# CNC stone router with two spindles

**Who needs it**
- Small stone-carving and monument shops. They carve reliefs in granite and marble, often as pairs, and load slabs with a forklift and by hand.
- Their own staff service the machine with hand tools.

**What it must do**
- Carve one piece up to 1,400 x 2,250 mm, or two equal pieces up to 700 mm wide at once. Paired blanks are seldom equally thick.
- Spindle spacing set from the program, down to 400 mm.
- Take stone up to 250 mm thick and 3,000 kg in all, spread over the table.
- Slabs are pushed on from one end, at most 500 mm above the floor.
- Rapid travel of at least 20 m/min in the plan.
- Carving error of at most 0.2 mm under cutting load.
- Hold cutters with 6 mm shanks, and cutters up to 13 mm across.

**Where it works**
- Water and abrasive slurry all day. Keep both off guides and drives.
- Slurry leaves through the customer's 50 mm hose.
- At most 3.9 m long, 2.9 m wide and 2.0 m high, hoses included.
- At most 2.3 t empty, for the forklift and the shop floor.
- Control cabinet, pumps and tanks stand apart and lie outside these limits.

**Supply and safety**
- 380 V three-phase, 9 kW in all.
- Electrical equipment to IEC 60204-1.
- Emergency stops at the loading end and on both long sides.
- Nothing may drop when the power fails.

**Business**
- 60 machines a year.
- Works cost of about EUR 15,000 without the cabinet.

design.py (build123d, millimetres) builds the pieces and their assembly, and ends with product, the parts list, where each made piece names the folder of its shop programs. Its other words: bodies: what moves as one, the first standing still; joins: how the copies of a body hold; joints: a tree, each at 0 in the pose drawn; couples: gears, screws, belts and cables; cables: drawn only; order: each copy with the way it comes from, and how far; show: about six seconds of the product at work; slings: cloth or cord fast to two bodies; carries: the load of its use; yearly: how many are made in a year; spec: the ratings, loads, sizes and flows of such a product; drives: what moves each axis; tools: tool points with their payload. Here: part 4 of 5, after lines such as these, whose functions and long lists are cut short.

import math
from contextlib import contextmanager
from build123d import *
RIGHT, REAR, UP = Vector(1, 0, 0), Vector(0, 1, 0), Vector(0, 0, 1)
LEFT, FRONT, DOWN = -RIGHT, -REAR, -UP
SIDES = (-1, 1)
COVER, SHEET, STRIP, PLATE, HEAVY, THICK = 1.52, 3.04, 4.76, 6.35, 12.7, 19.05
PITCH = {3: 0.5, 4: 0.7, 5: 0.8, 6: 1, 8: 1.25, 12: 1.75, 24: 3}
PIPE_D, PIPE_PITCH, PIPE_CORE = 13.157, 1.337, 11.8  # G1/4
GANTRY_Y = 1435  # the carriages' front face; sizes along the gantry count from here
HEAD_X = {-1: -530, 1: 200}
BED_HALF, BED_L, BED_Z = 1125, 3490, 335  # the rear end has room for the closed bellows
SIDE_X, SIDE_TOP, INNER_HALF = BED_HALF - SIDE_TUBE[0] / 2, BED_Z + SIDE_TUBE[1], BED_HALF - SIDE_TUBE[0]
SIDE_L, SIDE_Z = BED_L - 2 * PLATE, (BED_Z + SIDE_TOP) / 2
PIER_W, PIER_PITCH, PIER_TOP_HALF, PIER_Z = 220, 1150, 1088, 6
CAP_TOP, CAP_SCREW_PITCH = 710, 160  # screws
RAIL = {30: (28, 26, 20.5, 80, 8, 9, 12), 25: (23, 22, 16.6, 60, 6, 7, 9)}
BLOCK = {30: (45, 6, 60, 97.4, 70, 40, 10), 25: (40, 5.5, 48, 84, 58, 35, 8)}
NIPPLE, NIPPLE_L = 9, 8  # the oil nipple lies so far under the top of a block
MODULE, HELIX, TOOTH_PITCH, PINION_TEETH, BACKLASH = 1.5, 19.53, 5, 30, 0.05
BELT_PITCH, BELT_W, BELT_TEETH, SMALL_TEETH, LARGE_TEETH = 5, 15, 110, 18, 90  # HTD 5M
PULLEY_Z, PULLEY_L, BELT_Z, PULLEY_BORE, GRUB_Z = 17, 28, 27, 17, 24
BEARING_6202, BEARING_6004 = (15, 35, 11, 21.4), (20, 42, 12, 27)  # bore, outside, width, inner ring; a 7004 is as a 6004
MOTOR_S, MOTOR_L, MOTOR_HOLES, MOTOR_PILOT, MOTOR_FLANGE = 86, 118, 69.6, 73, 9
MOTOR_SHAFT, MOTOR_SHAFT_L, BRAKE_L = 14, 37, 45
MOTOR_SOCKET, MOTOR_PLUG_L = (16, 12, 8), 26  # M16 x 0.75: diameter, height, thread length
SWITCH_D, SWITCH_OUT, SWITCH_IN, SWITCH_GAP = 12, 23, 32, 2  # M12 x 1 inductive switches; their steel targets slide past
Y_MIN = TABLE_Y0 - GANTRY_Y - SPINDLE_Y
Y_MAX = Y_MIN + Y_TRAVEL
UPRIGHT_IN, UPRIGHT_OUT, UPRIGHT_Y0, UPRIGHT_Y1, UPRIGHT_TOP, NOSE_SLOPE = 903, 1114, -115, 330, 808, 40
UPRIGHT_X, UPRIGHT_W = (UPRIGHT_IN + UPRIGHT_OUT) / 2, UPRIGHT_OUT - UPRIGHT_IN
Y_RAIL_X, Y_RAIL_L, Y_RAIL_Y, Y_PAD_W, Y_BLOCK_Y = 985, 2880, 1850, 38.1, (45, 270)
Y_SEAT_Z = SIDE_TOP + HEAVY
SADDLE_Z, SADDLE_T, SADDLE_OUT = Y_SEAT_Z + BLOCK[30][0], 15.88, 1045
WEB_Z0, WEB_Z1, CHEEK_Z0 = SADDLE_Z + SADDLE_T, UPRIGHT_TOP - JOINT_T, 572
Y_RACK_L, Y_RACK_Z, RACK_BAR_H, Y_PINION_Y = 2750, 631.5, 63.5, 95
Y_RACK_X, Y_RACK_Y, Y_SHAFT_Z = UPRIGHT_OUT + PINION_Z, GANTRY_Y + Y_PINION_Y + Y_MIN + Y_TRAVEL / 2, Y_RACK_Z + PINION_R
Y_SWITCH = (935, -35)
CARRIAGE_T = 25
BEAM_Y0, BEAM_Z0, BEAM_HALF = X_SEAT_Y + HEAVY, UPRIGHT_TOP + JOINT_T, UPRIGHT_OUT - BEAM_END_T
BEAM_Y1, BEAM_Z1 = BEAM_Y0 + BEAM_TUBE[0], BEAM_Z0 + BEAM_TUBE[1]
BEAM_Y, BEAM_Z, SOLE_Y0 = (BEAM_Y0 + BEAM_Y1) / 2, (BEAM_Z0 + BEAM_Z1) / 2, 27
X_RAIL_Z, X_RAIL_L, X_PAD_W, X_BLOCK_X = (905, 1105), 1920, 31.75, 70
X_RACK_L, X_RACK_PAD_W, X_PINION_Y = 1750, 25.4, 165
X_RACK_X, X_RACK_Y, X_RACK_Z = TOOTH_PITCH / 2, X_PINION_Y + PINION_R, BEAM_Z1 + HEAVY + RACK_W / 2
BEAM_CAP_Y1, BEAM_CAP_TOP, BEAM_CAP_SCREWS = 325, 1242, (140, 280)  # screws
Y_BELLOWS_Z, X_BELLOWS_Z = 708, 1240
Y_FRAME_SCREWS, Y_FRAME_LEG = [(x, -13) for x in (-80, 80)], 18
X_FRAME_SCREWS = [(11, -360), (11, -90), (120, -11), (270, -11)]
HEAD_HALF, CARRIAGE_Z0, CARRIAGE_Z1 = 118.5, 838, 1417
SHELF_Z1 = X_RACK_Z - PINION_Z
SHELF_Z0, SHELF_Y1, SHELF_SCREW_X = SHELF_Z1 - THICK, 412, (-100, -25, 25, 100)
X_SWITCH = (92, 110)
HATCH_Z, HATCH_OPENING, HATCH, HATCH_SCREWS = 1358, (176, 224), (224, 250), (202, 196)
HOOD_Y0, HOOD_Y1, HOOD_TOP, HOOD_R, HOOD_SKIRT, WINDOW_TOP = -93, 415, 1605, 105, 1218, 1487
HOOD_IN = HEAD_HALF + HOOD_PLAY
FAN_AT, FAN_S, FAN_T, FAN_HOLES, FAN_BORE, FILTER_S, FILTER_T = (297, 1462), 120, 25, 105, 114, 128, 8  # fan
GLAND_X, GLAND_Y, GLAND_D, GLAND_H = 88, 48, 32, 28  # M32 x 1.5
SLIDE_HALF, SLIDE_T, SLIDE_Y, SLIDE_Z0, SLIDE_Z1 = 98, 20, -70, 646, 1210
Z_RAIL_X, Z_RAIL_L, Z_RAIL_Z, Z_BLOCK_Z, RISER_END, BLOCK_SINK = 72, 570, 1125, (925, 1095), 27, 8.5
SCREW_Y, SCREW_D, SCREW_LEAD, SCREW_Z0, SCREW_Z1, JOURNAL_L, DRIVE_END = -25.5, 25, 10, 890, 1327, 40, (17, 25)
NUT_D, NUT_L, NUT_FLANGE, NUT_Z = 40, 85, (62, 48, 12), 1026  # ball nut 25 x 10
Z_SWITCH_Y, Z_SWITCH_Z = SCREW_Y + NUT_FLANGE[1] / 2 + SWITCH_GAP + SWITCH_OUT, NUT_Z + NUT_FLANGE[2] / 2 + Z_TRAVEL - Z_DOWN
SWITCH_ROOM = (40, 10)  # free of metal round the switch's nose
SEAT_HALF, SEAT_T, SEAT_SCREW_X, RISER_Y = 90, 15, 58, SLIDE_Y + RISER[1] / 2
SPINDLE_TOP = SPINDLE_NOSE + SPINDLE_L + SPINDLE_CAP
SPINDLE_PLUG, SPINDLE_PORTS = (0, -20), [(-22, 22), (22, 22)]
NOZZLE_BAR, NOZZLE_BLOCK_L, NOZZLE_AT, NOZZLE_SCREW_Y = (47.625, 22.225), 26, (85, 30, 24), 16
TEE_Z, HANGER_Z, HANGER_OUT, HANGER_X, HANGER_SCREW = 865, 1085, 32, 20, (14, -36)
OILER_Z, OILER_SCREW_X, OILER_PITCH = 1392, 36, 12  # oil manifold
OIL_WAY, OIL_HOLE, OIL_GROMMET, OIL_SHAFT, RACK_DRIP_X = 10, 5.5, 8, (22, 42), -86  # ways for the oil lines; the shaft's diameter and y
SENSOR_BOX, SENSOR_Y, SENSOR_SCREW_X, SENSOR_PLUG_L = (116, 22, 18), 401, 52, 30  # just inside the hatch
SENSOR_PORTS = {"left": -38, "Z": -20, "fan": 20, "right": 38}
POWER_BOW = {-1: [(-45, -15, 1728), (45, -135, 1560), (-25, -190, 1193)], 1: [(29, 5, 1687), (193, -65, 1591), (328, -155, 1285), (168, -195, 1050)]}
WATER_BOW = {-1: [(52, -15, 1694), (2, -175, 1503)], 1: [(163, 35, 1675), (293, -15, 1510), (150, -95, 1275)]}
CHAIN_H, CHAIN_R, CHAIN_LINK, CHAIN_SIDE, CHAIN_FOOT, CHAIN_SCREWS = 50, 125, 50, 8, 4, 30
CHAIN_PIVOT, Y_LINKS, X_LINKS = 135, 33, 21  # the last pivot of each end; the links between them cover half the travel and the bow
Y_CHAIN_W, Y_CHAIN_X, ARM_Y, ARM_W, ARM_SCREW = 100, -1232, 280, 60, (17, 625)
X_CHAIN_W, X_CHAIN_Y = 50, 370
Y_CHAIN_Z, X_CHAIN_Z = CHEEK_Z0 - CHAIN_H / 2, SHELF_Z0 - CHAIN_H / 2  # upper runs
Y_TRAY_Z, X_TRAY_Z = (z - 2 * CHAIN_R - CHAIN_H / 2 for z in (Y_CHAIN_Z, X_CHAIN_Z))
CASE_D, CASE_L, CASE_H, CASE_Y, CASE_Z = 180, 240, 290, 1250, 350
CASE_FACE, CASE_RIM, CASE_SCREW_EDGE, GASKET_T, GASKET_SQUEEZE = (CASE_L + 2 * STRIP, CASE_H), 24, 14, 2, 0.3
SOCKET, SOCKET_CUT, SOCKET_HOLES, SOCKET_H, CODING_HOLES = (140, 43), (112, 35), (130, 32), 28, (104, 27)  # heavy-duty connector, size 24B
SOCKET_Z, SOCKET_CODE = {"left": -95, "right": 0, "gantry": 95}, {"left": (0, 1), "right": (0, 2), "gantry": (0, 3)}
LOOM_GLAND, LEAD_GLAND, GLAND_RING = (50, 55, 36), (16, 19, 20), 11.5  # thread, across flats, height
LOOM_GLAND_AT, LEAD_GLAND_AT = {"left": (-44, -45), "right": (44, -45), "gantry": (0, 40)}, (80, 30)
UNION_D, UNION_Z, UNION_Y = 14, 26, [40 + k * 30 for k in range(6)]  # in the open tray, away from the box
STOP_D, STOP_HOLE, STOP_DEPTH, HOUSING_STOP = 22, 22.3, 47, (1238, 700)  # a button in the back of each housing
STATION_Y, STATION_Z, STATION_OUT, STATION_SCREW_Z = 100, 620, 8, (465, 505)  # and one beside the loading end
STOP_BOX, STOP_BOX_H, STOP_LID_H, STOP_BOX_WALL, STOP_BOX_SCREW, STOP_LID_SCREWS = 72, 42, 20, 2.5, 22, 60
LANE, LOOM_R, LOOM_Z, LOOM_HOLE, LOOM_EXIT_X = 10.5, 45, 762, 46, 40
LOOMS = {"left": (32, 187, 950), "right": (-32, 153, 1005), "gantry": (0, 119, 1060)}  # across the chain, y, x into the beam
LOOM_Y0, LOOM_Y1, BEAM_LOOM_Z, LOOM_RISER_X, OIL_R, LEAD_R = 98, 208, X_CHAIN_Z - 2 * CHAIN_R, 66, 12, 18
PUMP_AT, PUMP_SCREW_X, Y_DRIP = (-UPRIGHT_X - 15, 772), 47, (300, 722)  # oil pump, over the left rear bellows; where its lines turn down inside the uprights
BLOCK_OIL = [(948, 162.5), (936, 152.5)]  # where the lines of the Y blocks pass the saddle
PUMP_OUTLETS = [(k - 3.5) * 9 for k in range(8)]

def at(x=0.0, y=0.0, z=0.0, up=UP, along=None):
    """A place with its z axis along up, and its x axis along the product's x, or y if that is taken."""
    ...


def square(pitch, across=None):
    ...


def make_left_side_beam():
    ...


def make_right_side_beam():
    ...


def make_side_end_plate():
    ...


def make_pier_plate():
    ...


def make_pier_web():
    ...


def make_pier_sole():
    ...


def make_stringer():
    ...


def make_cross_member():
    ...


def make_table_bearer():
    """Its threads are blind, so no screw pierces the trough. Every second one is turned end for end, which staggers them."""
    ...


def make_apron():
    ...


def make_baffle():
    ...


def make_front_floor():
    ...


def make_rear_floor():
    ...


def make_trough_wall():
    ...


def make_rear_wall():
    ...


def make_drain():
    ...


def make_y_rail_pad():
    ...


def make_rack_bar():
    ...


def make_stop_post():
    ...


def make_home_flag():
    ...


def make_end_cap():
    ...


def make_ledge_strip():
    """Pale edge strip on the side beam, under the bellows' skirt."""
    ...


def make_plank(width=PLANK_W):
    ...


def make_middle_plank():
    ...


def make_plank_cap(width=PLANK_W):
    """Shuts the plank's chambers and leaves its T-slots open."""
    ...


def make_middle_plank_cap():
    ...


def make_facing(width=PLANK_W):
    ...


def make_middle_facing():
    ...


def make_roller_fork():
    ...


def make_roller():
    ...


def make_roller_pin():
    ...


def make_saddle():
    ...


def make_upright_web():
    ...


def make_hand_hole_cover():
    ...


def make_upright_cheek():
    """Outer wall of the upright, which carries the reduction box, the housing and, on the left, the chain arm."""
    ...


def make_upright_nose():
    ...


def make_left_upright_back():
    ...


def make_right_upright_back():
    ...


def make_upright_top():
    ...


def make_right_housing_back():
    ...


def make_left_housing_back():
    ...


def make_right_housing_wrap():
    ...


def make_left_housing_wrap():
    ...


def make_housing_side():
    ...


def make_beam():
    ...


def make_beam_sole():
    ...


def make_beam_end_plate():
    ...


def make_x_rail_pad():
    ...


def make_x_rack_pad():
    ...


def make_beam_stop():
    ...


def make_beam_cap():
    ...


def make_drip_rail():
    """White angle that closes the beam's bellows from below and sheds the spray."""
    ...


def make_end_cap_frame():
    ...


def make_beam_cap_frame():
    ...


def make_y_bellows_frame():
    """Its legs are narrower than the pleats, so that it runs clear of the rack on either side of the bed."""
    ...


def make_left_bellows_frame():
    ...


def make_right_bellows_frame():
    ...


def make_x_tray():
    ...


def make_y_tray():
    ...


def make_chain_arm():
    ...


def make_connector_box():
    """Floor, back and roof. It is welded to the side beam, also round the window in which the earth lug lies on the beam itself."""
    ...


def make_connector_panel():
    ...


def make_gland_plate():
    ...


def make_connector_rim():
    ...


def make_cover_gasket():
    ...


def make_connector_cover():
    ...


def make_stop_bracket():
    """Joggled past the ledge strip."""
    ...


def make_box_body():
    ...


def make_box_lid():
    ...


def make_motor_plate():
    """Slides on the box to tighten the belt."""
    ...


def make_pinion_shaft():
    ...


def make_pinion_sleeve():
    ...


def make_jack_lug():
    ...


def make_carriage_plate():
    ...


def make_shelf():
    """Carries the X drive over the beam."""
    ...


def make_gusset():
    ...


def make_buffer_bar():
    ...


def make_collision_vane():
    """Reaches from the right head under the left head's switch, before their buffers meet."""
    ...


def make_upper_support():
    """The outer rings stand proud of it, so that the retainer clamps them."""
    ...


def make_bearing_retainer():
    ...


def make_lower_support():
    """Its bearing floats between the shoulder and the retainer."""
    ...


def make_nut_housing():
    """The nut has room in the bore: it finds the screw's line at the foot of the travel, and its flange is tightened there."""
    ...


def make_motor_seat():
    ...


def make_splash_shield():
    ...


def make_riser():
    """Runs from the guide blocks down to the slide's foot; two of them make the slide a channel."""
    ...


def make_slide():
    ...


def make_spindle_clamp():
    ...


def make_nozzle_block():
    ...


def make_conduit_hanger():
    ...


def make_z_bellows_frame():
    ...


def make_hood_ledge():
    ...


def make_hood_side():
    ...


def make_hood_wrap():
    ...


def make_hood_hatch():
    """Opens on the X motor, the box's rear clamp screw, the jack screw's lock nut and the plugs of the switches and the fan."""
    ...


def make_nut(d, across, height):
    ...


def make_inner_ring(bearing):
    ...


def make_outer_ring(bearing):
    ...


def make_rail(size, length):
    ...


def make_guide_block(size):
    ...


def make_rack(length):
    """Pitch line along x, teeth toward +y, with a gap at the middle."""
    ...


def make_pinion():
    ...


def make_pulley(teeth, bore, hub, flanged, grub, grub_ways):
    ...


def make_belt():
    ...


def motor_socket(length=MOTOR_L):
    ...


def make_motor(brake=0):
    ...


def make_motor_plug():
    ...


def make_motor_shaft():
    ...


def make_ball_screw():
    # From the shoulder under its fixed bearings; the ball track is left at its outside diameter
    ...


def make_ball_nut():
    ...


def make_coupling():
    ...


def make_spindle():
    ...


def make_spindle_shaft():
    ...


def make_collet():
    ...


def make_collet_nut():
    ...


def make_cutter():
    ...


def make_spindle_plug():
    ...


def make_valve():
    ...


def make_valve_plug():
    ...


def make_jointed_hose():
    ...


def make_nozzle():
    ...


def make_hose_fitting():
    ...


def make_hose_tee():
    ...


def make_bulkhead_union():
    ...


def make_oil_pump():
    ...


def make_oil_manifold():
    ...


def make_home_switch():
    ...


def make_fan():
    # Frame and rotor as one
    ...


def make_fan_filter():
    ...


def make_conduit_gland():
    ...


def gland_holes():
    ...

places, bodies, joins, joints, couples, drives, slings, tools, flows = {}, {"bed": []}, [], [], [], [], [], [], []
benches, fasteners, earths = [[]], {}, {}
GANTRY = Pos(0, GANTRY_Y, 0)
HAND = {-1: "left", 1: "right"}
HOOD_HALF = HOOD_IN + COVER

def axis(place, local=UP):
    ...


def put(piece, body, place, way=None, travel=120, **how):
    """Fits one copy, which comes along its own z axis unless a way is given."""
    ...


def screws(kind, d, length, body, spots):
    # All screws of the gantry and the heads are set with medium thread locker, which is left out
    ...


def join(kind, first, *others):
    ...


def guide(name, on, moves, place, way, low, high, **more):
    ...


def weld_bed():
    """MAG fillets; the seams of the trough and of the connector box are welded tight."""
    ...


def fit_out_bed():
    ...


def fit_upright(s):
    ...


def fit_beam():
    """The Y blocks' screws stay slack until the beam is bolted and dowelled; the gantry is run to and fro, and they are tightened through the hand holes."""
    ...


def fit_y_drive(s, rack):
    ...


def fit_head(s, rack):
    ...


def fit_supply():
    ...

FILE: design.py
def fit_caps_and_bellows():
    # Every bellows is bonded to its frames on the bench and screwed on with its pleats pushed back; here the frames go first
    for s in SIDES:
        for end in SIDES:
            face = BED_L * (end > 0) + end * SHEET
            put("End cap", "bed", at(s * SIDE_X, face - end * SHEET / 2, SIDE_Z, FRONT * s, RIGHT * s), REAR * end)
            screws("Button screw", 6, 12, "bed", [at(s * SIDE_X + x, face, SIDE_Z + z, REAR * end) for x, z in square(CAP_SCREW_PITCH)])
        put("Beam cap", "gantry", GANTRY * at(s * (UPRIGHT_OUT + SHEET / 2), BEAM_Y, BEAM_Z, RIGHT), UP, 450)
        screws("Button screw", 6, 12, "gantry", [GANTRY * at(s * (UPRIGHT_OUT + SHEET), BEAM_Y + y, BEAM_Z + z, RIGHT * s) for y, z in square(*BEAM_CAP_SCREWS)])
        for piece, end, upright, way in (("Y bellows", -1, UPRIGHT_Y0, {"way": UP, "travel": 250}), ("Rear bellows", 1, UPRIGHT_Y1, {"path": [UP * 140, RIGHT * s * 300]})):
            bed_end, upright_end = BED_L * (end > 0), GANTRY_Y + upright
            fixed, moving = (at(s * UPRIGHT_X, y, Y_BELLOWS_Z, REAR * end, LEFT * end) for y in (bed_end - end * STRIP / 2, upright_end + end * STRIP / 2))
            frames = [put("End cap frame", "bed", fixed, FRONT * end), put("Y bellows frame", "gantry", moving)]
            screws("Button screw", 4, 8, "bed", [fixed * Pos(x, z, STRIP / 2 + SHEET) for x, z in Y_FRAME_SCREWS])
            screws("Countersunk screw", 5, 10, "gantry", [moving * Pos(x, z, STRIP / 2) for x, z in Y_FRAME_SCREWS])
            place = at(s * UPRIGHT_X, min(bed_end, upright_end) + STRIP, Y_BELLOWS_Z, REAR, LEFT)
            slings.append([join("glue", put(piece, "gantry", place, **way), *frames), "bed", "gantry"])
    for piece, ends in BEAM_BELLOWS.items():
        frames = []
        for (body, x), k in zip(ends, (1, -1)):
            frame = "Beam cap frame" if body == "gantry" else f"{HAND[-k].title()} bellows frame"
            frames.append(put(frame, body, GANTRY * at(x + k * STRIP / 2, 0, X_BELLOWS_Z, RIGHT), path=[RIGHT * k * 15, UP * 450]))
            if body == "gantry":
                screws("Button screw", 4, 8, body, [GANTRY * at(x - k * SHEET, y, X_BELLOWS_Z + z, LEFT * k) for y, z in X_FRAME_SCREWS])
            else:
                screws("Countersunk screw", 5, 16, body, [GANTRY * at(x + k * STRIP, y, X_BELLOWS_Z + z, RIGHT * k) for y, z in X_FRAME_SCREWS])
        rider = next(body for body, _ in ends if body != "gantry")
        slings.append([join("glue", put(piece, rider, GANTRY * at(ends[0][1] + STRIP, 0, X_BELLOWS_Z, RIGHT), path=[UP * 90, FRONT * 400]), *frames), ends[0][0], ends[1][0]])
    put("Oil pump", "gantry", PUMP)
    screws("Button screw", 6, 12, "gantry", [PUMP * Pos(s * PUMP_SCREW_X, 0, 5) for s in SIDES])


PUMP = GANTRY * at(PUMP_AT[0], UPRIGHT_Y1, PUMP_AT[1], REAR, LEFT)
CASE = at(-BED_HALF, CASE_Y, CASE_Z, LEFT, FRONT)
PANEL, GLANDS = (at(-BED_HALF - CASE_D / 2, CASE_Y + s * CASE_FACE[0] / 2, CASE_Z, REAR * s, LEFT * s) for s in SIDES)

BEAM_BELLOWS = {
    "Left bellows": (("gantry", -UPRIGHT_OUT), ("left carriage", HEAD_X[-1] - HOOD_HALF)),
    "Middle bellows": (("left carriage", HEAD_X[-1] + HOOD_HALF), ("right carriage", HEAD_X[1] - HOOD_HALF)),
    "Right bellows": (("right carriage", HEAD_X[1] + HOOD_HALF), ("gantry", UPRIGHT_OUT)),
}
BELLOWS_L = {piece: end[1] - start[1] - 2 * STRIP for piece, (start, end) in BEAM_BELLOWS.items()}

weld_bed()
y_racks = fit_out_bed()
guide("Y", "bed", "gantry", GANTRY * at(Y_RAIL_X, sum(Y_BLOCK_Y) / 2, Y_SEAT_Z), REAR, Y_MIN, Y_MAX)
for hand in SIDES:
    fit_upright(hand)
x_rack = fit_beam()
for hand, y_rack in zip(SIDES, y_racks):
    fit_y_drive(hand, y_rack)
    fit_head(hand, x_rack)
fit_supply()
fit_caps_and_bellows()


# Cables and hoses. A way is a list of stations: body, point, heading.
def bends(body, corners, radius, place=GANTRY):
    """Straight runs between the corners, each corner rounded."""
    points = [(place * Pos(corner)).position for corner in corners]
    headings = [(b - a).normalized() for a, b in zip(points, points[1:])]
    way = [(body, points[0], headings[0])]
    for point, before, after in zip(points[1:], headings, headings[1:]):
        way += [(body, point - before * radius, before), (body, point + after * radius, after)]
    way.append((body, points[-1], headings[-1]))
    return [station for station, last in zip(way, [None, *way]) if not last or (station[1] - last[1]).length > 1]


def leaving(body, place):
    return [(body, place.position, axis(place))]


def entering(body, place):
    return [(body, place.position, axis(place, DOWN))]


def beside(way, offset):
    """The way of one core of a loom, which keeps its place round every bend."""
    moved, last = [], way[0][2]
    for body, point, heading in way:
        offset -= (last + heading) * (offset.dot(heading) / (1 + last.dot(heading)))
        moved.append((body, point + offset, heading))
        last = heading
    return moved


def lay(kind, *ways):
    cables.append({"d": LEADS[kind][0], "finish": LEADS[kind][1], "through": [list(station) for way in ways for station in way]})


def lanes(way):
    return [beside(way, Vector(x, 0, z) * LANE) for z in (1, 0, -1) for x in (1, 0, -1)]


def socket_pin(loom, k):
    return leaving("bed", PANEL * at(12 * (k - 3), SOCKET_Z[loom], -14, DOWN))


def feed(loom, k, *ways):
    """One lead of a loom, from its socket through its hole in the gland."""
    hole = GLANDS * Pos(*LOOM_GLAND_AT[loom]) * Pos(gland_holes()[k])
    kind = (GANTRY_LEADS if loom == "gantry" else HEAD_LEADS)[k]
    lay(kind, socket_pin(loom, k), *(leaving("bed", hole * Pos(0, 0, z)) for z in (-12, LOOM_GLAND[2])), *ways)


def through_chain(body, fixed, moving, links, across=0, outward=0, start=-30):
    lead = (moving.position - fixed.position).dot(axis(fixed, RIGHT))
    bow, r, low = CHAIN_PIVOT + (lead + links * CHAIN_LINK - math.pi * CHAIN_R) / 2, CHAIN_R + outward, CHAIN_H / 2 - outward
    return bends(body, [(x, -across, z) for x, z in ((start, low), (bow + r, low), (bow + r, low + 2 * r), (bow, low + 2 * r))], r, fixed)


def lay_chain(body, rider, fixed, moving, links, width):
    start, count = CHAIN_PIVOT + CHAIN_H / 2, CHAIN_H // CHAIN_SIDE
    for across in (s * (width + CHAIN_SIDE) / 2 for s in SIDES):
        for outward in ((k - (count - 1) / 2) * CHAIN_SIDE for k in range(count)):
            lay("chain", through_chain(body, fixed, moving, links, across, outward, start), entering(rider, moving * at(start, across, CHAIN_H / 2 - outward, RIGHT)))


def y_chain(loom):
    return through_chain("bed", *places["Y chain end"], Y_LINKS, LOOMS[loom][0])


def into_beam(loom):
    across, y, x = LOOMS[loom]
    return [(Y_CHAIN_X + across, ARM_Y + 3 * CHAIN_LINK, Y_CHAIN_Z), (Y_CHAIN_X + across, y, Y_CHAIN_Z), (Y_CHAIN_X + across, y, LOOM_Z), (-x, y, LOOM_Z), (-x, y, BEAM_LOOM_Z)]


def motor_outlet(piece, k, length=MOTOR_L):
    return places[piece][k] * motor_socket(length) * Pos(0, 0, MOTOR_PLUG_L)


def wire_gantry():
    _, y, x = LOOMS["gantry"]
    chain = y_chain("gantry")
    lay_chain("bed", "gantry", *places["Y chain end"], Y_LINKS, Y_CHAIN_W)
    cores = lanes(chain + bends("gantry", [*into_beam("gantry"), (x, y, BEAM_LOOM_Z), (x, y, LOOM_Z), (-Y_CHAIN_X - 45, y, LOOM_Z)], LOOM_R))
    housing = len(chain) + 3
    feed("gantry", 0, cores[0], entering("gantry", motor_outlet("Feed motor", 2)))
    feed("gantry", 1, cores[8][:housing], entering("gantry", motor_outlet("Feed motor", 0)))
    for k, (s, core) in enumerate(zip(SIDES, (cores[6][:housing + 2] + leaving("gantry", GANTRY * at(-x - 30, y - LANE, LOOM_Z - LANE, RIGHT)), cores[4][:-2]))):
        feed("gantry", 2 + k, core, entering("gantry", GANTRY * at(s * Y_SWITCH[0], Y_SWITCH[1], SADDLE_Z + SWITCH_IN)))
    feed("gantry", 4, cores[1][:housing + 2], leaving("gantry", GANTRY * at(-UPRIGHT_OUT - 30, y - LANE, LOOM_Z, RIGHT)), entering("gantry", earths["gantry"]))
    for k, core in enumerate((cores[7][:housing], cores[3])):
        feed("gantry", 5 + k, core, entering("gantry", places["Stop contacts"][k] * at(0, 0, -STOP_DEPTH, DOWN)))


def wire_bed():
    for loom in SOCKET_Z:
        lay("earth", socket_pin(loom, 7), entering("bed", earths["bed"]))
    box, station = places["Lead gland"]
    (x0, y0, z0), (x1, y1, _), flank, run = box.position, station.position, -BED_HALF - 4, BED_Z + 40
    low = z0 - LEAD_GLAND[2] - LEAD_R
    corners = [(x0, y0, z0 + 12), (x0, y0, low), (x0, y0 - 250, low), (flank, y0 - 250, run), (flank, y1, run), (x1, y1, STATION_Z - 110)]
    end = entering("bed", station * Pos(0, 0, LEAD_GLAND[2])) + entering("bed", places["Stop contacts"][2] * at(0, -19, -STOP_LID_H - STOP_BOX_H / 2, FRONT))
    lay("stop", socket_pin("gantry", -1), leaving("bed", CASE * at(LEAD_GLAND_AT[0] - 10, 40, CASE_D - 30, FRONT)), bends("bed", corners, LEAD_R, Pos()), end)


def oil_line(k, *corners):
    x, y, z = (GANTRY.inverse() * PUMP * Pos(PUMP_OUTLETS[k], 32, 18)).position
    return bends("gantry", [(x, y, z), (x, y, corners[0][2]), *([(x, *corners[0][1:])] if abs(corners[0][1] - y) > 1 else []), *corners], OIL_R)


def nipple(block, size):
    return block * at(BLOCK[size][3] / 2 + NIPPLE_L, 0, BLOCK[size][0] - NIPPLE, RIGHT)


def oil_y_axis():
    back, low = UPRIGHT_Y1 + 18, Y_SEAT_Z + BLOCK[30][0] - NIPPLE

    def over(x, step):
        return [(x, back, PUMP_AT[1] + 50 + step)] if x < 0 else [(x, y, BEAM_Z0 + 22 + step) for y in (BEAM_Y1 + 3, back)]

    for k, block in enumerate(places["Y guide block"]):
        s, step = SIDES[k // 2], 5 * (k % 2)
        x, y, floor = s * BLOCK_OIL[k % 2][0], BLOCK_OIL[k % 2][1], WEB_Z0 + 18  # along the saddle, below the hand holes
        lay("oil", oil_line(k, *over(x, step), (x, back, Y_DRIP[1]), (x, *Y_DRIP), (x, Y_DRIP[0], floor), (x, y, floor), (x, y, low), (s * (Y_RAIL_X - 20), y, low)), entering("gantry", nipple(block, 30)))
    for k, x in ((6, Y_RACK_X), (7, -Y_RACK_X)):
        lay("oil", oil_line(k, *over(x, 10), (x, back, Y_DRIP[1]), (x, *Y_DRIP), (x, Y_DRIP[0], Y_RACK_Z + 2 * MODULE)))


def conduit(s, head, gland, stations, end):
    """Hangs free from the hood to the slide; its lower half rises with the slide."""
    start = leaving(f"{HAND[s]} carriage", head * at(gland * GLAND_X, GLAND_Y, HOOD_TOP + GLAND_H))
    points = [start[0][1], *((head * Pos(spot)).position for spot in stations), end[0][1]]
    middle = [(f"{HAND[s]} {'slide' if b.Z < CARRIAGE_Z1 - 50 else 'carriage'}", b, ((b - a).normalized() + (c - b).normalized()).normalized()) for a, b, c in zip(points, points[1:], points[2:])]
    way = leaving(start[0][0], head * at(gland * GLAND_X, GLAND_Y, HOOD_TOP - 12)) + start + middle + end
    lay("conduit", way)
    return way


def plug_in(s, head, body):
    """The leads of the switches and the fan run round the X drive to the sensor box."""
    top, level = SHELF_Z1 + SENSOR_BOX[2] + SENSOR_PLUG_L, Z_SWITCH_Z + 42
    ways = {HAND[k]: [(k * X_SWITCH[0], X_SWITCH[1], z) for z in (SHELF_Z0 + SWITCH_IN, level - 8)] for k in (SIDES if s < 0 else (s,))}
    tail = Z_SWITCH_Y + SWITCH_IN
    ways["Z"] = [(0, tail, Z_SWITCH_Z), (0, tail + LEAD_R, Z_SWITCH_Z), (0, tail + LEAD_R, level), (-X_SWITCH[0], tail + LEAD_R, level)]
    ways = {port: [*way, (way[-1][0], SENSOR_Y, way[-1][2])] for port, way in ways.items()}
    ways["fan"] = [(HOOD_IN - FAN_T / 2, y, z) for y, z in ((FAN_AT[0] + FAN_S / 2, FAN_AT[1] - 40), (SENSOR_Y, FAN_AT[1] - 40), (SENSOR_Y, level))]
    for port, way in ways.items():
        lay("switch", bends(body, [*way, *((SENSOR_PORTS[port], SENSOR_Y, z) for z in (way[-1][2], top))], LEAD_R, head))


def oil_head(s, head, body, slide, supply, water):
    """The manifold meters oil to the four X blocks, the X rack, both Z rails and, through the water conduit, the ball nut."""
    y, n, floor = CARRIAGE_T + 8, SIDES.index(s), X_TRAY_Z + 3
    port = lambda k, way: head * at(k * OILER_PITCH, y, OILER_Z + 19 * way.Z, way)
    lay("oil", oil_line(5 - n, (5 * s, 300 - 3 * s, floor), (5 * s, X_CHAIN_Y, floor), (s * LOOM_EXIT_X, X_CHAIN_Y, floor)), supply, entering(body, port(-1, UP)))
    for k in SIDES:
        x, over = 2 * k * OILER_PITCH, CARRIAGE_Z1 + SEAT_T + 23
        lay("oil", bends(body, [(x, y, OILER_Z + 19), (x, y, over), (k * Z_RAIL_X, y, over), (k * Z_RAIL_X, SCREW_Y + 12, over), (k * Z_RAIL_X, SCREW_Y + 12, Z_RAIL_Z + Z_RAIL_L / 2)], OIL_R, head))
        for outlet, x, z in zip((k, 2 * k), (2.5 * k, 7.5 * k), X_RAIL_Z):
            shaft = [leaving(body, head * at(across, OIL_SHAFT[1], high, DOWN)) for across, high in ((outlet * OILER_PITCH, Z_SWITCH_Z), (x, SHELF_Z1), (x, SHELF_Z0))]
            corners = [(x, BEAM_Z1), (x, z), (k * (X_BLOCK_X - BLOCK[25][3] / 2 - NIPPLE_L), z)]
            way = bends(body, [(across, CARRIAGE_T + NIPPLE, high) for across, high in corners], OIL_R, head)
            lay("oil", leaving(body, port(outlet, DOWN)), *shaft, way)
    under = OILER_Z - 37
    lay("oil", bends(body, [(0, y, OILER_Z - 19), (0, y, under), (0, X_SWITCH[1], under), (RACK_DRIP_X, X_SWITCH[1], under), *((RACK_DRIP_X, X_RACK_Y, z) for z in (under, SHELF_Z0 - 2))], OIL_R, head))
    front, z = SLIDE_Y - SLIDE_T, NUT_Z + NUT_FLANGE[2] / 2
    nut = [entering(slide, head * at(0, depth, z, FRONT)) for depth in (front, SCREW_Y - NUT_FLANGE[1] / 2 - NIPPLE_L)]
    lay("oil", leaving(body, port(1, UP)), leaving(body, port(1, UP) * Pos(0, 16, 70)), beside(water, Vector(-8, 0)), *nut)


def wire_head(s):
    head, body, slide, loom, n = Pos(HEAD_X[s], GANTRY_Y, 0), f"{HAND[s]} carriage", f"{HAND[s]} slide", HAND[s], SIDES.index(s)
    riser, face = -s * LOOM_RISER_X, SLIDE_Y - SLIDE_T
    beam = y_chain(loom) + bends("gantry", [*into_beam(loom), *((s * LOOM_EXIT_X, y, BEAM_LOOM_Z) for y in (LOOMS[loom][1], X_CHAIN_Y)), (s * (LOOM_EXIT_X + LOOM_R), X_CHAIN_Y, BEAM_LOOM_Z)], LOOM_R)
    ends = places["X chain end"][2 * n:2 * n + 2]
    chain = through_chain("gantry", *ends, X_LINKS)
    lay_chain("gantry", body, *ends, X_LINKS, X_CHAIN_W)
    hood = bends(body, [(s * 2 * CHAIN_LINK, X_CHAIN_Y, X_CHAIN_Z), (riser, X_CHAIN_Y, X_CHAIN_Z), (riser, X_CHAIN_Y, FAN_AT[1]), (riser, 220, FAN_AT[1])], LOOM_R, head)
    power, x_motor, z_motor, brake, signals, oil, *hoses = lanes(beam + chain + hood)
    hanger = [entering(slide, head * at(HANGER_X, face - HANGER_OUT, HANGER_Z + z))[0] for z in (GLAND_H, -12)]
    water, outlet = conduit(s, head, 1, WATER_BOW[s], hanger), motor_outlet("Feed motor", 2 * n + 1)

    feed(loom, 0, power, conduit(s, head, -1, POWER_BOW[s], entering(slide, places["Spindle plug"][n] * Pos(0, 0, 62))))
    feed(loom, 1, x_motor[:-3], leaving(body, head * at(riser, X_CHAIN_Y + 20, HATCH_Z)), [(body, outlet.position + Vector(-28 * s, 28), RIGHT * s)], entering(body, outlet))
    feed(loom, 2, z_motor, entering(body, motor_outlet("Brake motor", n)))
    feed(loom, 3, brake, entering(body, motor_outlet("Brake motor", n, MOTOR_L + BRAKE_L)))
    feed(loom, 4, signals[:-3], leaving(body, head * at(riser / 2, SENSOR_Y - 16, SHELF_Z1 + 65, RIGHT * s)), entering(body, head * at(0, SENSOR_Y, SHELF_Z1 + SENSOR_BOX[2] + 6)))
    feed(loom, 5, beside(beam + chain + hood, Vector(LANE, 0, LANE) / -2), leaving(body, head * at(-s * 50, CARRIAGE_T + 24, Z_SWITCH_Z + 30, DOWN)), entering(body, earths[body]))
    feed(loom, 6, beside(beam + chain + hood, Vector(LANE, 0, -LANE) / 2), water, entering(slide, earths[slide]))
    plug_in(s, head, body)
    oil_head(s, head, body, slide, oil[len(beam):], water)

    ports = [places["Spindle"][n] * Pos(x, y, SPINDLE_TOP + 24) for x, y in SPINDLE_PORTS] + [head * at(0, face - 8, TEE_Z + 21)]
    for k, (hose, end) in enumerate(zip(hoses, ports)):
        union = places["Bulkhead union"][3 * n + k] * at(0, 0, -20, DOWN)
        lay("hose", leaving("bed", union), hose, beside(water, Vector(6.2, 0).rotate(Axis.Z, 120 * k)), entering(slide, end))
    for k in SIDES:
        bight = leaving(slide, head * at(k * (NOZZLE_AT[0] + 12), face - 26, TEE_Z - 70, DOWN))
        lay("hose", leaving(slide, head * at(k * 21, face - 8, TEE_Z, RIGHT * k)), bight, entering(slide, places["Hose fitting"][2 * n + SIDES.index(k)] * Pos(0, 0, 19)))


# The cabinet stands apart and is left out; the cables end at the three sockets of the sealed connector box. These have pins, and each has its own coding,
# so the cabinet's live leads end in touch-proof inserts that fit one socket only.
#   380 V, 3 phases, 25 A, from the main switch, a type B residual current breaker and the contactor: two inverters of 3.7 kW, 9 A -> left and right spindle (7 A each),
#     "power" lead; each trips on overload
#   70 V, 2 x 16 A, from two transformers behind the contactor: six stepper drivers of 7.2 A peak -> Y left, Y right, both X and both Z motors (6 A each), "motor" leads
#   24 V, 4.5 A, from a switching supply: the contactor's coil (0.3 A); through a normally open auxiliary contact of the contactor and two relay outputs -> Z brakes
#     (0.5 A each), "switch" leads; by each head's "signals" lead and sensor box its fan (0.17 A), its X and Z home switches and, on the left, the collision
#     switch -> controller inputs; both Y home switches -> controller inputs, "switch" leads
#   The three stop buttons and a fourth on the cabinet lie in series, by the "stop" leads. One contact of each carries the contactor's coil, so a stop drops the 380 V
#     and 70 V rails and the brakes' 24 V at once, and the brakes fall in; the other goes to the controller's stop input. The steppers run without encoders.
#   Earth wires go from the sockets to lugs on the left side beam, the gantry, both carriages and both slides; each spindle is earthed by its lead, and the hoods and
#     the connector cover by serrated washers under their screws.
#   Water: three hoses a head, for the jacket's flow and return and for the nozzles, from unions in the open Y tray. The flow switches sit at the pumps, which are left out.
#   Each rail and each inverter has its breaker in the cabinet. The clips along the oil lines and the small leads are left out
LEADS = {
    "power": (10, "black rubber"),  # 4 x 1.5 mm2, screened
    "motor": (8, "grey rubber"),  # 4 x 1 mm2, screened
    "signals": (7, "grey rubber"),  # 8 x 0.3 mm2
    "switch": (4.5, "black rubber"),  # 3 x 0.3 mm2
    "stop": (6, "grey rubber"),  # 4 x 0.5 mm2
    "earth": (4.2, "#9bb52c rubber"),  # 4 mm2
    "hose": (8, "#c8323c rubber"),
    "oil": (4, "#e6e0c8 plastic"),
    "conduit": (25, "black rubber"),
    "chain": (CHAIN_SIDE, "black plastic"),
}
HEAD_LEADS = ["power", "motor", "motor", "switch", "signals", "earth", "earth"]
GANTRY_LEADS = ["motor", "motor", "switch", "switch", "earth", "stop", "stop"]
cables = []
wire_bed()
wire_gantry()
oil_y_axis()
for hand in SIDES:
    wire_head(hand)

STROKES = [(1.3, -500, -100, -100, 125), (1.9, -800, -100, -100, -31), (0.9, -800, 250, 250, -31), (0.8, -500, 250, 250, -31), (0.9, -500, -100, 100, -31), (1.2, 0, 0, 0, 0)]
show = [{"move": {"Y": y, "X left": left, "X right": right, "Z left": z, "Z right": z, "left spindle": 1800 * k, "right spindle": 1800 * k}, "seconds": seconds}
        for k, (seconds, y, left, right, z) in enumerate(STROKES, 1)]


def made(piece, material, finish):
    fine = [thread(False, SWITCH_D, 1, 0, -depth, place) for place, depth in SWITCH_HOLES.get(piece, ())]
    return {"folder": piece.lower().replace(" ", "_"), "material": material, "finish": finish, **({"threads": fine} if fine else {})}


def bought(name, material, finish, grams, *threads, **more):
    return {"bought": name, "material": material, "finish": finish, "grams": grams, **({"threads": list(threads)} if threads else {}), **more}


def thread(male, d, pitch, z0, z1, place=Pos()):
    return {"male": male, "d": d, "pitch": pitch, "from": (place * Pos(0, 0, z0)).position, "to": (place * Pos(0, 0, z1)).position}


def socket_thread(male, place=Pos()):
    return thread(male, MOTOR_SOCKET[0], 0.75, 0, -MOTOR_SOCKET[2], place)


def cable_chain(width, links, per_metre):
    """Each end bears half of its chain's mass."""
    length = links * CHAIN_LINK + 2 * CHAIN_PIVOT
    return bought(f"cable chain 35 x {width}, R{CHAIN_R}, {length} long, bars that open, sold with its two ends", "PA6-GF30", "black plastic", round(per_metre * length / 2))


def guideway(name, size, length, per_metre, block_grams):
    unit, (high, *_, holes, deep), screw = f"profile rail and carriage {size}, standard, {length} long", BLOCK[size], RAIL[size][4]
    tapped = [thread(False, screw, PITCH[screw], high, high - deep, Pos(x, y)) for x, y in square(holes)]
    return {f"{name} rail": bought(unit, "bearing steel", "ground steel", round(per_metre * length)), f"{name} guide block": bought(unit, "bearing steel", "ground steel", block_grams, *tapped)}


DARK, WHITE, GREY = "#26272c paint", "#f2f2f0 paint", "#74767e paint"
STEEL, SHEET_STEEL, ALUMINIUM = "mild steel S235", "steel DC01", "aluminium 6061-T6"
BED_PIECES = ["Left side beam", "Right side beam", "Side end plate", "Pier plate", "Pier web", "Pier sole", "Stringer", "Cross member", "Apron", "Baffle",
              "Front floor", "Rear floor", "Table bearer", "Trough wall", "Rear wall", "Drain", "Y rail pad", "Rack bar", "Stop post", "Home flag",
              "Connector box", "Connector panel", "Gland plate", "Connector rim", "Stop bracket"]
GANTRY_PIECES = ["Saddle", "Upright web", "Upright cheek", "Upright nose", "Left upright back", "Right upright back", "Upright top", "Beam", "Beam sole", "Beam end plate", "X rail pad",
                 "X rack pad", "Beam stop", "X tray", "Y tray", "Chain arm", "Hand hole cover", "End cap frame", "Beam cap frame",
                 "Y bellows frame", "Left bellows frame", "Right bellows frame", "Z bellows frame"]
CAP_PIECES = ["End cap", "Beam cap", "Left housing back", "Right housing back", "Hood ledge"]
COVER_PIECES = ["Ledge strip", "Drip rail", "Left housing wrap", "Right housing wrap", "Housing side", "Hood wrap", "Hood side", "Hood hatch"]
ALUMINIUM_PIECES = ["Box body", "Box lid", "Carriage plate", "Shelf", "Gusset", "Upper support", "Lower support", "Nut housing", "Motor seat", "Riser", "Nozzle block", "Buffer bar"]
PLATED_PIECES = ["Motor plate", "Jack lug", "Collision vane", "Bearing retainer", "Splash shield", "Conduit hanger"]
SWITCH_HOLES = {
    "Saddle": [(at(Y_SWITCH[0] - Y_RAIL_X, Y_SWITCH[1], SADDLE_T / 2), SADDLE_T)],
    "Shelf": [(at(s * X_SWITCH[0], X_SWITCH[1], THICK), THICK) for s in SIDES],
    "Carriage plate": [(at(0, SWITCH_ROOM[1], Z_SWITCH_Z - Z_RAIL_Z, FRONT), CARRIAGE_T - SWITCH_ROOM[1])],
}
FEED_MOTOR = "NEMA stepper motor 34, 86 x 118, keyed shaft 14, 8.5 N m, 6 A, with M16 socket"
BRAKE_MOTOR = FEED_MOTOR + ", with 24 V power-off brake 4 N m"
SPINDLE = "water-cooled spindle motor 105 x 235, 380 V, 3.2 kW, 24000 rpm, ER20"
RACK_SET = "helical rack and pinion, module 1.5, 19.53 degrees, hardened"
BALL_SCREW = f"ball screw and nut 25 x 10, thread {SCREW_Z1 - SCREW_Z0} long, 29 kN"
ANGULAR = "angular contact ball bearing 7004, 20 x 42 x 12, sealed"
COOLANT = "jointed coolant pipe G1/4 with valve and round nozzle"
STOP_BUTTON = "latching mushroom stop button, 22 mm, 2 NC, 24 V"
BUTTON_BOX = "push button box 72 x 72 x 62, one 22 mm hole, IP65"
BELLOWS_GRAMS = {"Y bellows": 900, "Rear bellows": 900, "Left bellows": 750, "Middle bellows": 680, "Right bellows": 750, "Z bellows": 60}

pieces = {
    **{piece: made(piece, STEEL, DARK) for piece in BED_PIECES + GANTRY_PIECES},
    **{piece: made(piece, STEEL, WHITE) for piece in CAP_PIECES},
    **{piece: made(piece, SHEET_STEEL, WHITE) for piece in COVER_PIECES},
    **{piece: made(piece, ALUMINIUM, "aluminium") for piece in ALUMINIUM_PIECES},
    **{piece: made(piece, STEEL, "zinc steel") for piece in PLATED_PIECES},
    **{piece: made(piece, ALUMINIUM, GREY) for piece in ("Slide", "Spindle clamp")},
    **{piece: made(piece, "aluminium 6063-T6", "aluminium") for piece in ("Plank", "Middle plank")},
    **{piece: made(piece, "aluminium 5052-H32", "aluminium") for piece in ("Plank cap", "Middle plank cap")},
    **{piece: made(piece, "PVC", "#6f7680 plastic") for piece in ("Facing", "Middle facing")},
    "Pinion shaft": made("Pinion shaft", "alloy steel 42CrMo4", "blackened steel"),
    "Pinion sleeve": made("Pinion sleeve", "steel C45", "blackened steel"),
    "Connector cover": made("Connector cover", SHEET_STEEL, DARK),
    "Cover gasket": made("Cover gasket", "rubber EPDM", "black rubber"),
    "Roller fork": made("Roller fork", STEEL, GREY),
    "Roller": made("Roller", "acetal (POM)", "black plastic"),
    "Roller pin": made("Roller pin", "stainless steel 303", "stainless steel"),
    **guideway("Y", 30, Y_RAIL_L, 4.47, 880),
    **guideway("X", 25, X_RAIL_L, 3.21, 510),
    **guideway("Z", 25, Z_RAIL_L, 3.21, 510),
    "Y rack": bought(RACK_SET, "steel C45", "blackened steel", 9900),
    "X rack": bought(RACK_SET, "steel C45", "blackened steel", 6300),
    "Pinion": bought(RACK_SET, "case-hardening steel 16MnCr5", "ground steel", 320),
    "Large pulley": bought("timing pulley HTD 5M, 90 teeth, 15 mm belt, bore 17, keyway", "aluminium 6061", "aluminium", 840, *(thread(False, 5, 0.8, 8.5, 20, at(0, 0, GRUB_Z, way)) for way in (REAR, LEFT))),
    "Small pulley": bought("timing pulley HTD 5M, 18 teeth, 15 mm belt, bore 14, keyway", "steel C45", "blackened steel", 80, thread(False, 4, 0.7, 7, 13, at(0, 0, GRUB_Z, REAR))),
    "Timing belt": bought("timing belt round-tooth 5 mm, 15 wide, endless, 550 long, 110 teeth", "rubber", "black rubber", 28, flexible=True),
    "Feed motor": bought(FEED_MOTOR, "laminated steel", "black paint", 3750, socket_thread(True, motor_socket())),
    "Feed motor shaft": bought(FEED_MOTOR, "stainless steel 303", "ground steel", 48),
    "Brake motor": bought(BRAKE_MOTOR, "laminated steel", "black paint", 4750, *(socket_thread(True, motor_socket(end)) for end in (MOTOR_L, MOTOR_L + BRAKE_L))),
    "Brake motor shaft": bought(BRAKE_MOTOR, "stainless steel 303", "ground steel", 48),
    "Motor plug": bought("circular plug M16, 4 poles, keyed, 250 V, 10 A", "zinc", "nickel", 25, socket_thread(False)),
    "Brake plug": bought("circular plug M16, 2 poles, keyed, 250 V, 10 A", "zinc", "nickel", 25, socket_thread(False)),
    "Ball screw": bought(BALL_SCREW, "bearing steel", "bright steel", 1720, thread(True, 20, 1, 2 * BEARING_6004[2], JOURNAL_L)),
    "Ball nut": bought(BALL_SCREW, "bearing steel", "grey steel", 572),
    "Coupling": bought("disc coupling 44 x 50, clamp hubs 14 and 17, 15 N m", "aluminium 7075", "aluminium", 170, *(thread(False, 5, 0.8, -0.75, -14, at(14, 0, s * 17, FRONT)) for s in SIDES)),
    "Bearing lock nut": bought("self-locking bearing nut M20 x 1", "steel C45", "blackened steel", 35, thread(False, 20, 1, 0, 11)),
    **{f"Bearing {size} {ring} ring": {"bought": f"BEARING {size}"} for size in (6202, 6004) for ring in ("inner", "outer")},
    "Bearing 7004 inner ring": bought(ANGULAR, "bearing steel", "ground steel", 24),
    "Bearing 7004 outer ring": bought(ANGULAR, "bearing steel", "ground steel", 44),
    "Spindle": bought(SPINDLE, "stainless steel 304", "stainless steel", 8500, thread(True, 24, 1.5, SPINDLE_TOP + 4, SPINDLE_TOP + 18, Pos(*SPINDLE_PLUG))),
    "Spindle shaft": bought(SPINDLE, "alloy steel 42CrMo4", "ground steel", 1700, thread(True, 25, 1.5, -8, -22)),
    "Collet": bought("spring collet ER20, 6 mm", "spring steel", "ground steel", 35),
    "Collet nut": bought("collet nut ER20 A, M25 x 1.5", "alloy steel 42CrMo4", "blackened steel", 55, thread(False, 25, 1.5, -10, -23)),
    "Cutter": bought("diamond engraving cutter for stone, shank 6, 25 degrees", "tool steel", "bright steel", 9),
    "Spindle plug": bought("circular plug, 4 poles, keyed, 500 V, 25 A", "zinc", "nickel", 70, thread(False, 24, 1.5, 6, 18)),
    "Valve": bought(COOLANT, "acetal (POM)", "#c8402c plastic", 14, thread(True, PIPE_D, PIPE_PITCH, 0, -9)),
    "Valve plug": bought(COOLANT, "acetal (POM)", "#c8402c plastic", 4),
    "Jointed hose": bought(COOLANT, "acetal (POM)", "#2f3fb0 plastic", 22),
    "Nozzle": bought(COOLANT, "acetal (POM)", "#c8402c plastic", 3),
    "Hose fitting": bought("push-in fitting G1/4, 8 mm tube, straight, 10 bar", "brass", "nickel", 23, thread(True, PIPE_D, PIPE_PITCH, 0, -7)),
    "Hose tee": bought("push-in tee, 8 mm tube, with fixing hole", "PBT-GF30", "black plastic", 15),
    "Bulkhead union": bought("push-in bulkhead union M14 x 1, 8 mm tube", "brass", "nickel", 30, thread(True, UNION_D, 1, 0, -22)),
    "Union nut": bought("hex lock nut M14x1", "brass", "nickel", 4, thread(False, UNION_D, 1, 0, 4)),
    "Oil pump": bought("hand oil pump, 0.25 l, eight metered outlets", "aluminium A380", "aluminium", 780),
    "Oil manifold": bought("oil distributor, one inlet, eight metered outlets", "brass", "brass", 220),
    "Proximity switch": bought("inductive proximity switch M12 x 1, 4 mm, 24 V, NPN NC, IP67", "brass", "nickel", 30, thread(True, SWITCH_D, 1, -SWITCH_IN, SWITCH_OUT - 5)),
    "Switch nut": bought("hex lock nut M12x1", "brass", "nickel", 4, thread(False, SWITCH_D, 1, 0, 4)),
    "Fan": bought("axial fan 120 x 120 x 25, 24 V, 4 W", "PBT-GF30", "black plastic", 160),
    "Fan filter": bought("louvred filter guard 120", "ABS", "black plastic", 45),
    "Conduit gland": bought("gland M32 x 1.5 for corrugated conduit 25, nylon", "PA6", "black plastic", 22, thread(True, GLAND_D, 1.5, 0, -12)),
    "Gland nut": bought("hex lock nut M32x1.5", "PA6", "black plastic", 4, thread(False, GLAND_D, 1.5, 0, 6)),
    "Head gland": bought("cable gland M50 x 1.5, IP68, insert for 7 leads of 4 to 10", "PA6", "black plastic", 85, thread(True, LOOM_GLAND[0], 1.5, 0, -12)),
    "Gantry gland": bought("cable gland M50 x 1.5, IP68, insert for 7 leads of 4 to 8", "PA6", "black plastic", 85, thread(True, LOOM_GLAND[0], 1.5, 0, -12)),
    "Loom gland nut": bought("hex lock nut M50x1.5", "PA6", "black plastic", 8, thread(False, LOOM_GLAND[0], 1.5, 0, 6)),
    "Lead gland": bought("cable gland M16 x 1.5, IP68, for a lead of 6", "PA6", "black plastic", 7, thread(True, LEAD_GLAND[0], 1.5, 0, -12)),
    "Lead gland nut": bought("hex lock nut M16x1.5", "PA6", "black plastic", 1.2, thread(False, LEAD_GLAND[0], 1.5, 0, 5)),
    "Sensor box": bought("sensor distribution box, four M8 sockets, 30 V, 2 A, IP67", "PBT-GF30", "yellow plastic", 60,
                         *(thread(False, 8, 1, 0, -8, Pos(x, 0, SENSOR_BOX[2])) for x in SENSOR_PORTS.values())),
    "Sensor plug": bought("circular plug M8, 3 poles, keyed, 30 V, 4 A", "PA6", "black plastic", 4, thread(True, 8, 1, 0, -6)),
    "Earth lug": bought("crimp ring lug M5 for earth wire", "copper", "tin", 2.5),
    "Earth lock washer": bought("serrated lock washer M5", "spring steel", "zinc steel", 0.3),
    "Grommet": bought("open rubber grommet for a 46 hole, 8 wall", "rubber", "black rubber", 6),
    "Oil grommet": bought("open rubber grommet for an 8 hole, 6.4 wall", "rubber NBR", "black rubber", 0.7),
    "Socket": bought("heavy-duty connector 24B, bulkhead housing with seal and one lever, IP65, pin insert, 24 poles and earth, 500 V, 16 A", "aluminium A380", "grey paint", 330,
                     *(thread(False, 3, PITCH[3], 0, -8, Pos(x, y, SOCKET_H)) for x, y in square(*CODING_HOLES))),
    "Coding pin": bought("coding pin M3 for a heavy-duty connector", STEEL, "zinc steel", 2.4, thread(True, 3, PITCH[3], 0, -6)),
    "Stop box": bought(BUTTON_BOX, "PC", "grey plastic", 60, *(thread(False, 4, PITCH[4], 0, -12, Pos(x, y, STOP_BOX_H)) for x, y in square(STOP_LID_SCREWS))),
    "Stop box lid": bought(BUTTON_BOX, "PC", "yellow plastic", 35),
    "Stop button": bought(STOP_BUTTON, "PA6", "yellow plastic", 14, thread(True, STOP_D, 1.5, -0.5, -20)),
    "Stop button head": bought(STOP_BUTTON, "PA6", "red plastic", 14),
    "Stop button nut": bought(STOP_BUTTON, "PA6", "grey plastic", 4, thread(False, STOP_D, 1.5, 0, 6)),
    "Stop contacts": bought(STOP_BUTTON, "PA6", "grey plastic", 28),
    "Y chain end": cable_chain(Y_CHAIN_W, Y_LINKS, 1.35),
    "X chain end": cable_chain(X_CHAIN_W, X_LINKS, 1.15),
    "Levelling foot": bought("machine levelling foot M24 x 70, steel base 60, 2000 kg", "steel C45", "blackened steel", 310, thread(True, 24, 3, PIER_Z - 1, 55)),
    "X buffer": bought("polyurethane rubber buffer 30 x 25, 90 Shore A, stud M8", "rubber PU", "black rubber", 35, thread(True, 8, 1.25, 0, -10)),
    "Y buffer": bought("rubber buffer 40 x 30, stud M8", "rubber", "black rubber", 65, thread(True, 8, 1.25, 0, -10)),
    "Stop ring": bought("polyurethane stop ring for a 25 mm ball screw, 95 Shore A", "TPU", "yellow plastic", 11),
    "Edge guard": bought("rubber edge channel for 13 mm plate, cut to length", "rubber", "black rubber", 7),
    "X loom strap": bought("nylon tie strap 4.8 wide, 200 long", "PA6", "black plastic", 1, flexible=True),
    "Y loom strap": bought("nylon tie strap 4.8 wide, 300 long", "PA6", "black plastic", 2, flexible=True),
    **{piece: bought(f"pleated way cover, {piece.lower()}", "coated polyester fabric", "#1d1d20 plastic", grams) for piece, grams in BELLOWS_GRAMS.items()},
    "Key": bought("parallel key DIN6885 A 5 x 5 x 20, steel C45", "steel C45", "bright steel", 3.7),
    "Pulley key": bought("parallel key DIN6885 A 5 x 5 x 25, steel C45", "steel C45", "bright steel", 4.7),
    "Hole cap": bought("rubber push-in bung for a 12 mm hole", "rubber EPDM", "#6f7680 rubber", 0.6),
    "Hole plug": bought("hole plug 16 mm, flat head 20, panel 0.8 to 3.2", "PA6", "white plastic", 0.8),
    "Shim ring": bought("shim ring DIN 988 15 x 21 x 1", "spring steel", "bright steel", 1.3),
    "End washer": bought("shaft end washer 6.4 x 20 x 3, hardened to 45 HRC", "steel C45", "blackened steel", 6.6),
    "Pivot screw": bought("shoulder screw 10 x 16, M8, ISO 7379, 12.9", "alloy steel 12.9", "blackened steel", 24, thread(True, 8, 1.25, 0, -13)),
    "Roller circlip": bought("shaft circlip DIN 471 16 x 1, groove 15.2 x 1.1", "spring steel", "zinc steel", 0.76, flexible=True),
    "Screw circlip": bought("shaft circlip DIN 471 20 x 1.2, groove 19 x 1.3", "spring steel", "blackened spring steel", 1.3, flexible=True),
    "Washer M6": {"bought": "ISO7089 M6"},
    "Washer M8": {"bought": "ISO7089 M8"},
    "Filter nut": {"bought": "ISO10511 M4"},
    "Clinch nut": {"bought": "CLINCH M5"},
    "Jack nut": {"bought": "ISO4035 M8"},
    "Foot nut": {"bought": "ISO4035 M24"},
    "Lid dowel": {"bought": "ISO2338 5x16"},
    "Beam dowel": {"bought": "ISO2338 10x30"},
    **fasteners,
}


def placed(piece, shape):
    return [place * shape for place in places[piece]]


if __name__ == "__main__":
    assembly = Compound(children=[
        *placed("Left side beam", make_left_side_beam()),  # Left side beam
        *placed("Right side beam", make_right_side_beam()),  # Right side beam
        *placed("Side end plate", make_side_end_plate()),  # Side end plate
        *placed("Pier plate", make_pier_plate()),  # Pier plate
        *placed("Pier web", make_pier_web()),  # Pier web
        *placed("Pier sole", make_pier_sole()),  # Pier sole
        *placed("Stringer", make_stringer()),  # Stringer
        *placed("Cross member", make_cross_member()),  # Cross member
        *placed("Apron", make_apron()),  # Apron
        *placed("Baffle", make_baffle()),  # Baffle
        *placed("Front floor", make_front_floor()),  # Front floor
        *placed("Table bearer", make_table_bearer()),  # Table bearer
        *placed("Rear floor", make_rear_floor()),  # Rear floor
        *placed("Trough wall", make_trough_wall()),  # Trough wall
        *placed("Rear wall", make_rear_wall()),  # Rear wall
        *placed("Drain", make_drain()),  # Drain
        *placed("Y rail pad", make_y_rail_pad()),  # Y rail pad
        *placed("Rack bar", make_rack_bar()),  # Rack bar
        *placed("Stop post", make_stop_post()),  # Stop post
        *placed("Home flag", make_home_flag()),  # Home flag
        *placed("Saddle", make_saddle()),  # Saddle
        *placed("Upright web", make_upright_web()),  # Upright web
        *placed("Upright cheek", make_upright_cheek()),  # Upright cheek
        *placed("Upright nose", make_upright_nose()),  # Upright nose
        *placed("Left upright back", make_left_upright_back()),  # Left upright back
        *placed("Right upright back", make_right_upright_back()),  # Right upright back
        *placed("Upright top", make_upright_top()),  # Upright top
        *placed("Beam", make_beam()),  # Beam
        *placed("Beam sole", make_beam_sole()),  # Beam sole
        *placed("Beam end plate", make_beam_end_plate()),  # Beam end plate
        *placed("X rail pad", make_x_rail_pad()),  # X rail pad
        *placed("X rack pad", make_x_rack_pad()),  # X rack pad
        *placed("Beam stop", make_beam_stop()),  # Beam stop
        *placed("X tray", make_x_tray()),  # X tray
        *placed("Y tray", make_y_tray()),  # Y tray
        *placed("Chain arm", make_chain_arm()),  # Chain arm
        *placed("Connector panel", make_connector_panel()),  # Connector panel
        *placed("Connector box", make_connector_box()),  # Connector box
        *placed("Gland plate", make_gland_plate()),  # Gland plate
        *placed("Connector rim", make_connector_rim()),  # Connector rim
        *placed("Cover gasket", make_cover_gasket()),  # Cover gasket
        *placed("Stop bracket", make_stop_bracket()),  # Stop bracket
        *placed("Hand hole cover", make_hand_hole_cover()),  # Hand hole cover
        *placed("End cap frame", make_end_cap_frame()),  # End cap frame
        *placed("Beam cap frame", make_beam_cap_frame()),  # Beam cap frame
        *placed("Y bellows frame", make_y_bellows_frame()),  # Y bellows frame
        *placed("Left bellows frame", make_left_bellows_frame()),  # Left bellows frame
        *placed("Right bellows frame", make_right_bellows_frame()),  # Right bellows frame
        *placed("Z bellows frame", make_z_bellows_frame()),  # Z bellows frame
        *placed("End cap", make_end_cap()),  # End cap
        *placed("Beam cap", make_beam_cap()),  # Beam cap

        *placed("Left housing back", make_left_housing_back()),  # Left housing back
        *placed("Right housing back", make_right_housing_back()),  # Right housing back
        *placed("Hood ledge", make_hood_ledge()),  # Hood ledge
        *placed("Ledge strip", make_ledge_strip()),  # Ledge strip
        *placed("Drip rail", make_drip_rail()),  # Drip rail
        *placed("Left housing wrap", make_left_housing_wrap()),  # Left housing wrap
        *placed("Right housing wrap", make_right_housing_wrap()),  # Right housing wrap
        *placed("Housing side", make_housing_side()),  # Housing side
        *placed("Hood wrap", make_hood_wrap()),  # Hood wrap
        *placed("Hood side", make_hood_side()),  # Hood side
        *placed("Hood hatch", make_hood_hatch()),  # Hood hatch
        *placed("Box body", make_box_body()),  # Box body
        *placed("Box lid", make_box_lid()),  # Box lid
        *placed("Carriage plate", make_carriage_plate()),  # Carriage plate
        *placed("Shelf", make_shelf()),  # Shelf
        *placed("Gusset", make_gusset()),  # Gusset
        *placed("Upper support", make_upper_support()),  # Upper support
        *placed("Lower support", make_lower_support()),  # Lower support
        *placed("Nut housing", make_nut_housing()),  # Nut housing
        *placed("Motor seat", make_motor_seat()),  # Motor seat
        *placed("Riser", make_riser()),  # Riser
        *placed("Nozzle block", make_nozzle_block()),  # Nozzle block
        *placed("Buffer bar", make_buffer_bar()),  # Buffer bar
        *placed("Motor plate", make_motor_plate()),  # Motor plate
        *placed("Jack lug", make_jack_lug()),  # Jack lug
        *placed("Collision vane", make_collision_vane()),  # Collision vane
        *placed("Bearing retainer", make_bearing_retainer()),  # Bearing retainer
        *placed("Splash shield", make_splash_shield()),  # Splash shield
        *placed("Conduit hanger", make_conduit_hanger()),  # Conduit hanger
        *placed("Slide", make_slide()),  # Slide
        *placed("Spindle clamp", make_spindle_clamp()),  # Spindle clamp
        *placed("Plank", make_plank()),  # Plank
        *placed("Middle plank", make_middle_plank()),  # Middle plank
        *placed("Plank cap", make_plank_cap()),  # Plank cap
        *placed("Middle plank cap", make_middle_plank_cap()),  # Middle plank cap
        *placed("Facing", make_facing()),  # Facing
        *placed("Middle facing", make_middle_facing()),  # Middle facing
        *placed("Pinion shaft", make_pinion_shaft()),  # Pinion shaft
        *placed("Pinion sleeve", make_pinion_sleeve()),  # Pinion sleeve
        *placed("Connector cover", make_connector_cover()),  # Connector cover
        *placed("Roller fork", make_roller_fork()),  # Roller fork
        *placed("Roller", make_roller()),  # Roller
        *placed("Roller pin", make_roller_pin()),  # Roller pin
        *placed("Y rail", make_rail(30, Y_RAIL_L)),  # Y rail
        *placed("Y guide block", make_guide_block(30)),  # Y guide block
        *placed("X rail", make_rail(25, X_RAIL_L)),  # X rail
        *placed("X guide block", make_guide_block(25)),  # X guide block
        *placed("Z rail", make_rail(25, Z_RAIL_L)),  # Z rail
        *placed("Z guide block", make_guide_block(25)),  # Z guide block
        *placed("Y rack", make_rack(Y_RACK_L)),  # Y rack
        *placed("X rack", make_rack(X_RACK_L)),  # X rack
        *placed("Pinion", make_pinion()),  # Pinion
        *placed("Large pulley", make_pulley(LARGE_TEETH, PULLEY_BORE, 40, False, 5, (REAR, LEFT))),  # Large pulley
        *placed("Small pulley", make_pulley(SMALL_TEETH, MOTOR_SHAFT, 26, True, 4, (REAR,))),  # Small pulley
        *placed("Timing belt", make_belt()),  # Timing belt
        *placed("Feed motor", make_motor()),  # Feed motor
        *placed("Feed motor shaft", make_motor_shaft()),  # Feed motor shaft
        *placed("Brake motor", make_motor(BRAKE_L)),  # Brake motor
        *placed("Brake motor shaft", make_motor_shaft()),  # Brake motor shaft
        *placed("Motor plug", make_motor_plug()),  # Motor plug
        *placed("Brake plug", make_motor_plug()),  # Brake plug
        *placed("Ball screw", make_ball_screw()),  # Ball screw
        *placed("Ball nut", make_ball_nut()),  # Ball nut
        *placed("Coupling", make_coupling()),  # Coupling
        *placed("Bearing lock nut", make_nut(20, 30, 11)),  # Bearing lock nut
        *placed("Bearing 6202 inner ring", make_inner_ring(BEARING_6202)),  # Bearing 6202 inner ring
        *placed("Bearing 6202 outer ring", make_outer_ring(BEARING_6202)),  # Bearing 6202 outer ring
        *placed("Bearing 6004 inner ring", make_inner_ring(BEARING_6004)),  # Bearing 6004 inner ring
        *placed("Bearing 6004 outer ring", make_outer_ring(BEARING_6004)),  # Bearing 6004 outer ring
        *placed("Bearing 7004 inner ring", make_inner_ring(BEARING_6004)),  # Bearing 7004 inner ring
        *placed("Bearing 7004 outer ring", make_outer_ring(BEARING_6004)),  # Bearing 7004 outer ring
        *placed("Spindle", make_spindle()),  # Spindle
        *placed("Spindle shaft", make_spindle_shaft()),  # Spindle shaft
        *placed("Collet", make_collet()),  # Collet
        *placed("Collet nut", make_collet_nut()),  # Collet nut
        *placed("Cutter", make_cutter()),  # Cutter
        *placed("Spindle plug", make_spindle_plug()),  # Spindle plug
        *placed("Valve", make_valve()),  # Valve
        *placed("Valve plug", make_valve_plug()),  # Valve plug
        *placed("Jointed hose", make_jointed_hose()),  # Jointed hose
        *placed("Nozzle", make_nozzle()),  # Nozzle
        *placed("Hose fitting", make_hose_fitting()),  # Hose fitting
        *placed("Hose tee", make_hose_tee()),  # Hose tee
        *placed("Bulkhead union", make_bulkhead_union()),  # Bulkhead union
        *placed("Union nut", make_nut(UNION_D, 17, 4)),  # Union nut
        *placed("Oil pump", make_oil_pump()),  # Oil pump
        *placed("Oil manifold", make_oil_manifold()),  # Oil manifold
        *placed("Proximity switch", make_home_switch()),  # Proximity switch
        *placed("Switch nut", make_nut(SWITCH_D, 17, 4)),  # Switch nut
        *placed("Fan", make_fan()),  # Fan
        *placed("Fan filter", make_fan_filter()),  # Fan filter
        *placed("Conduit gland", make_conduit_gland()),  # Conduit gland
        *placed("Gland nut", make_nut(GLAND_D, 36, 6)),  # Gland nut
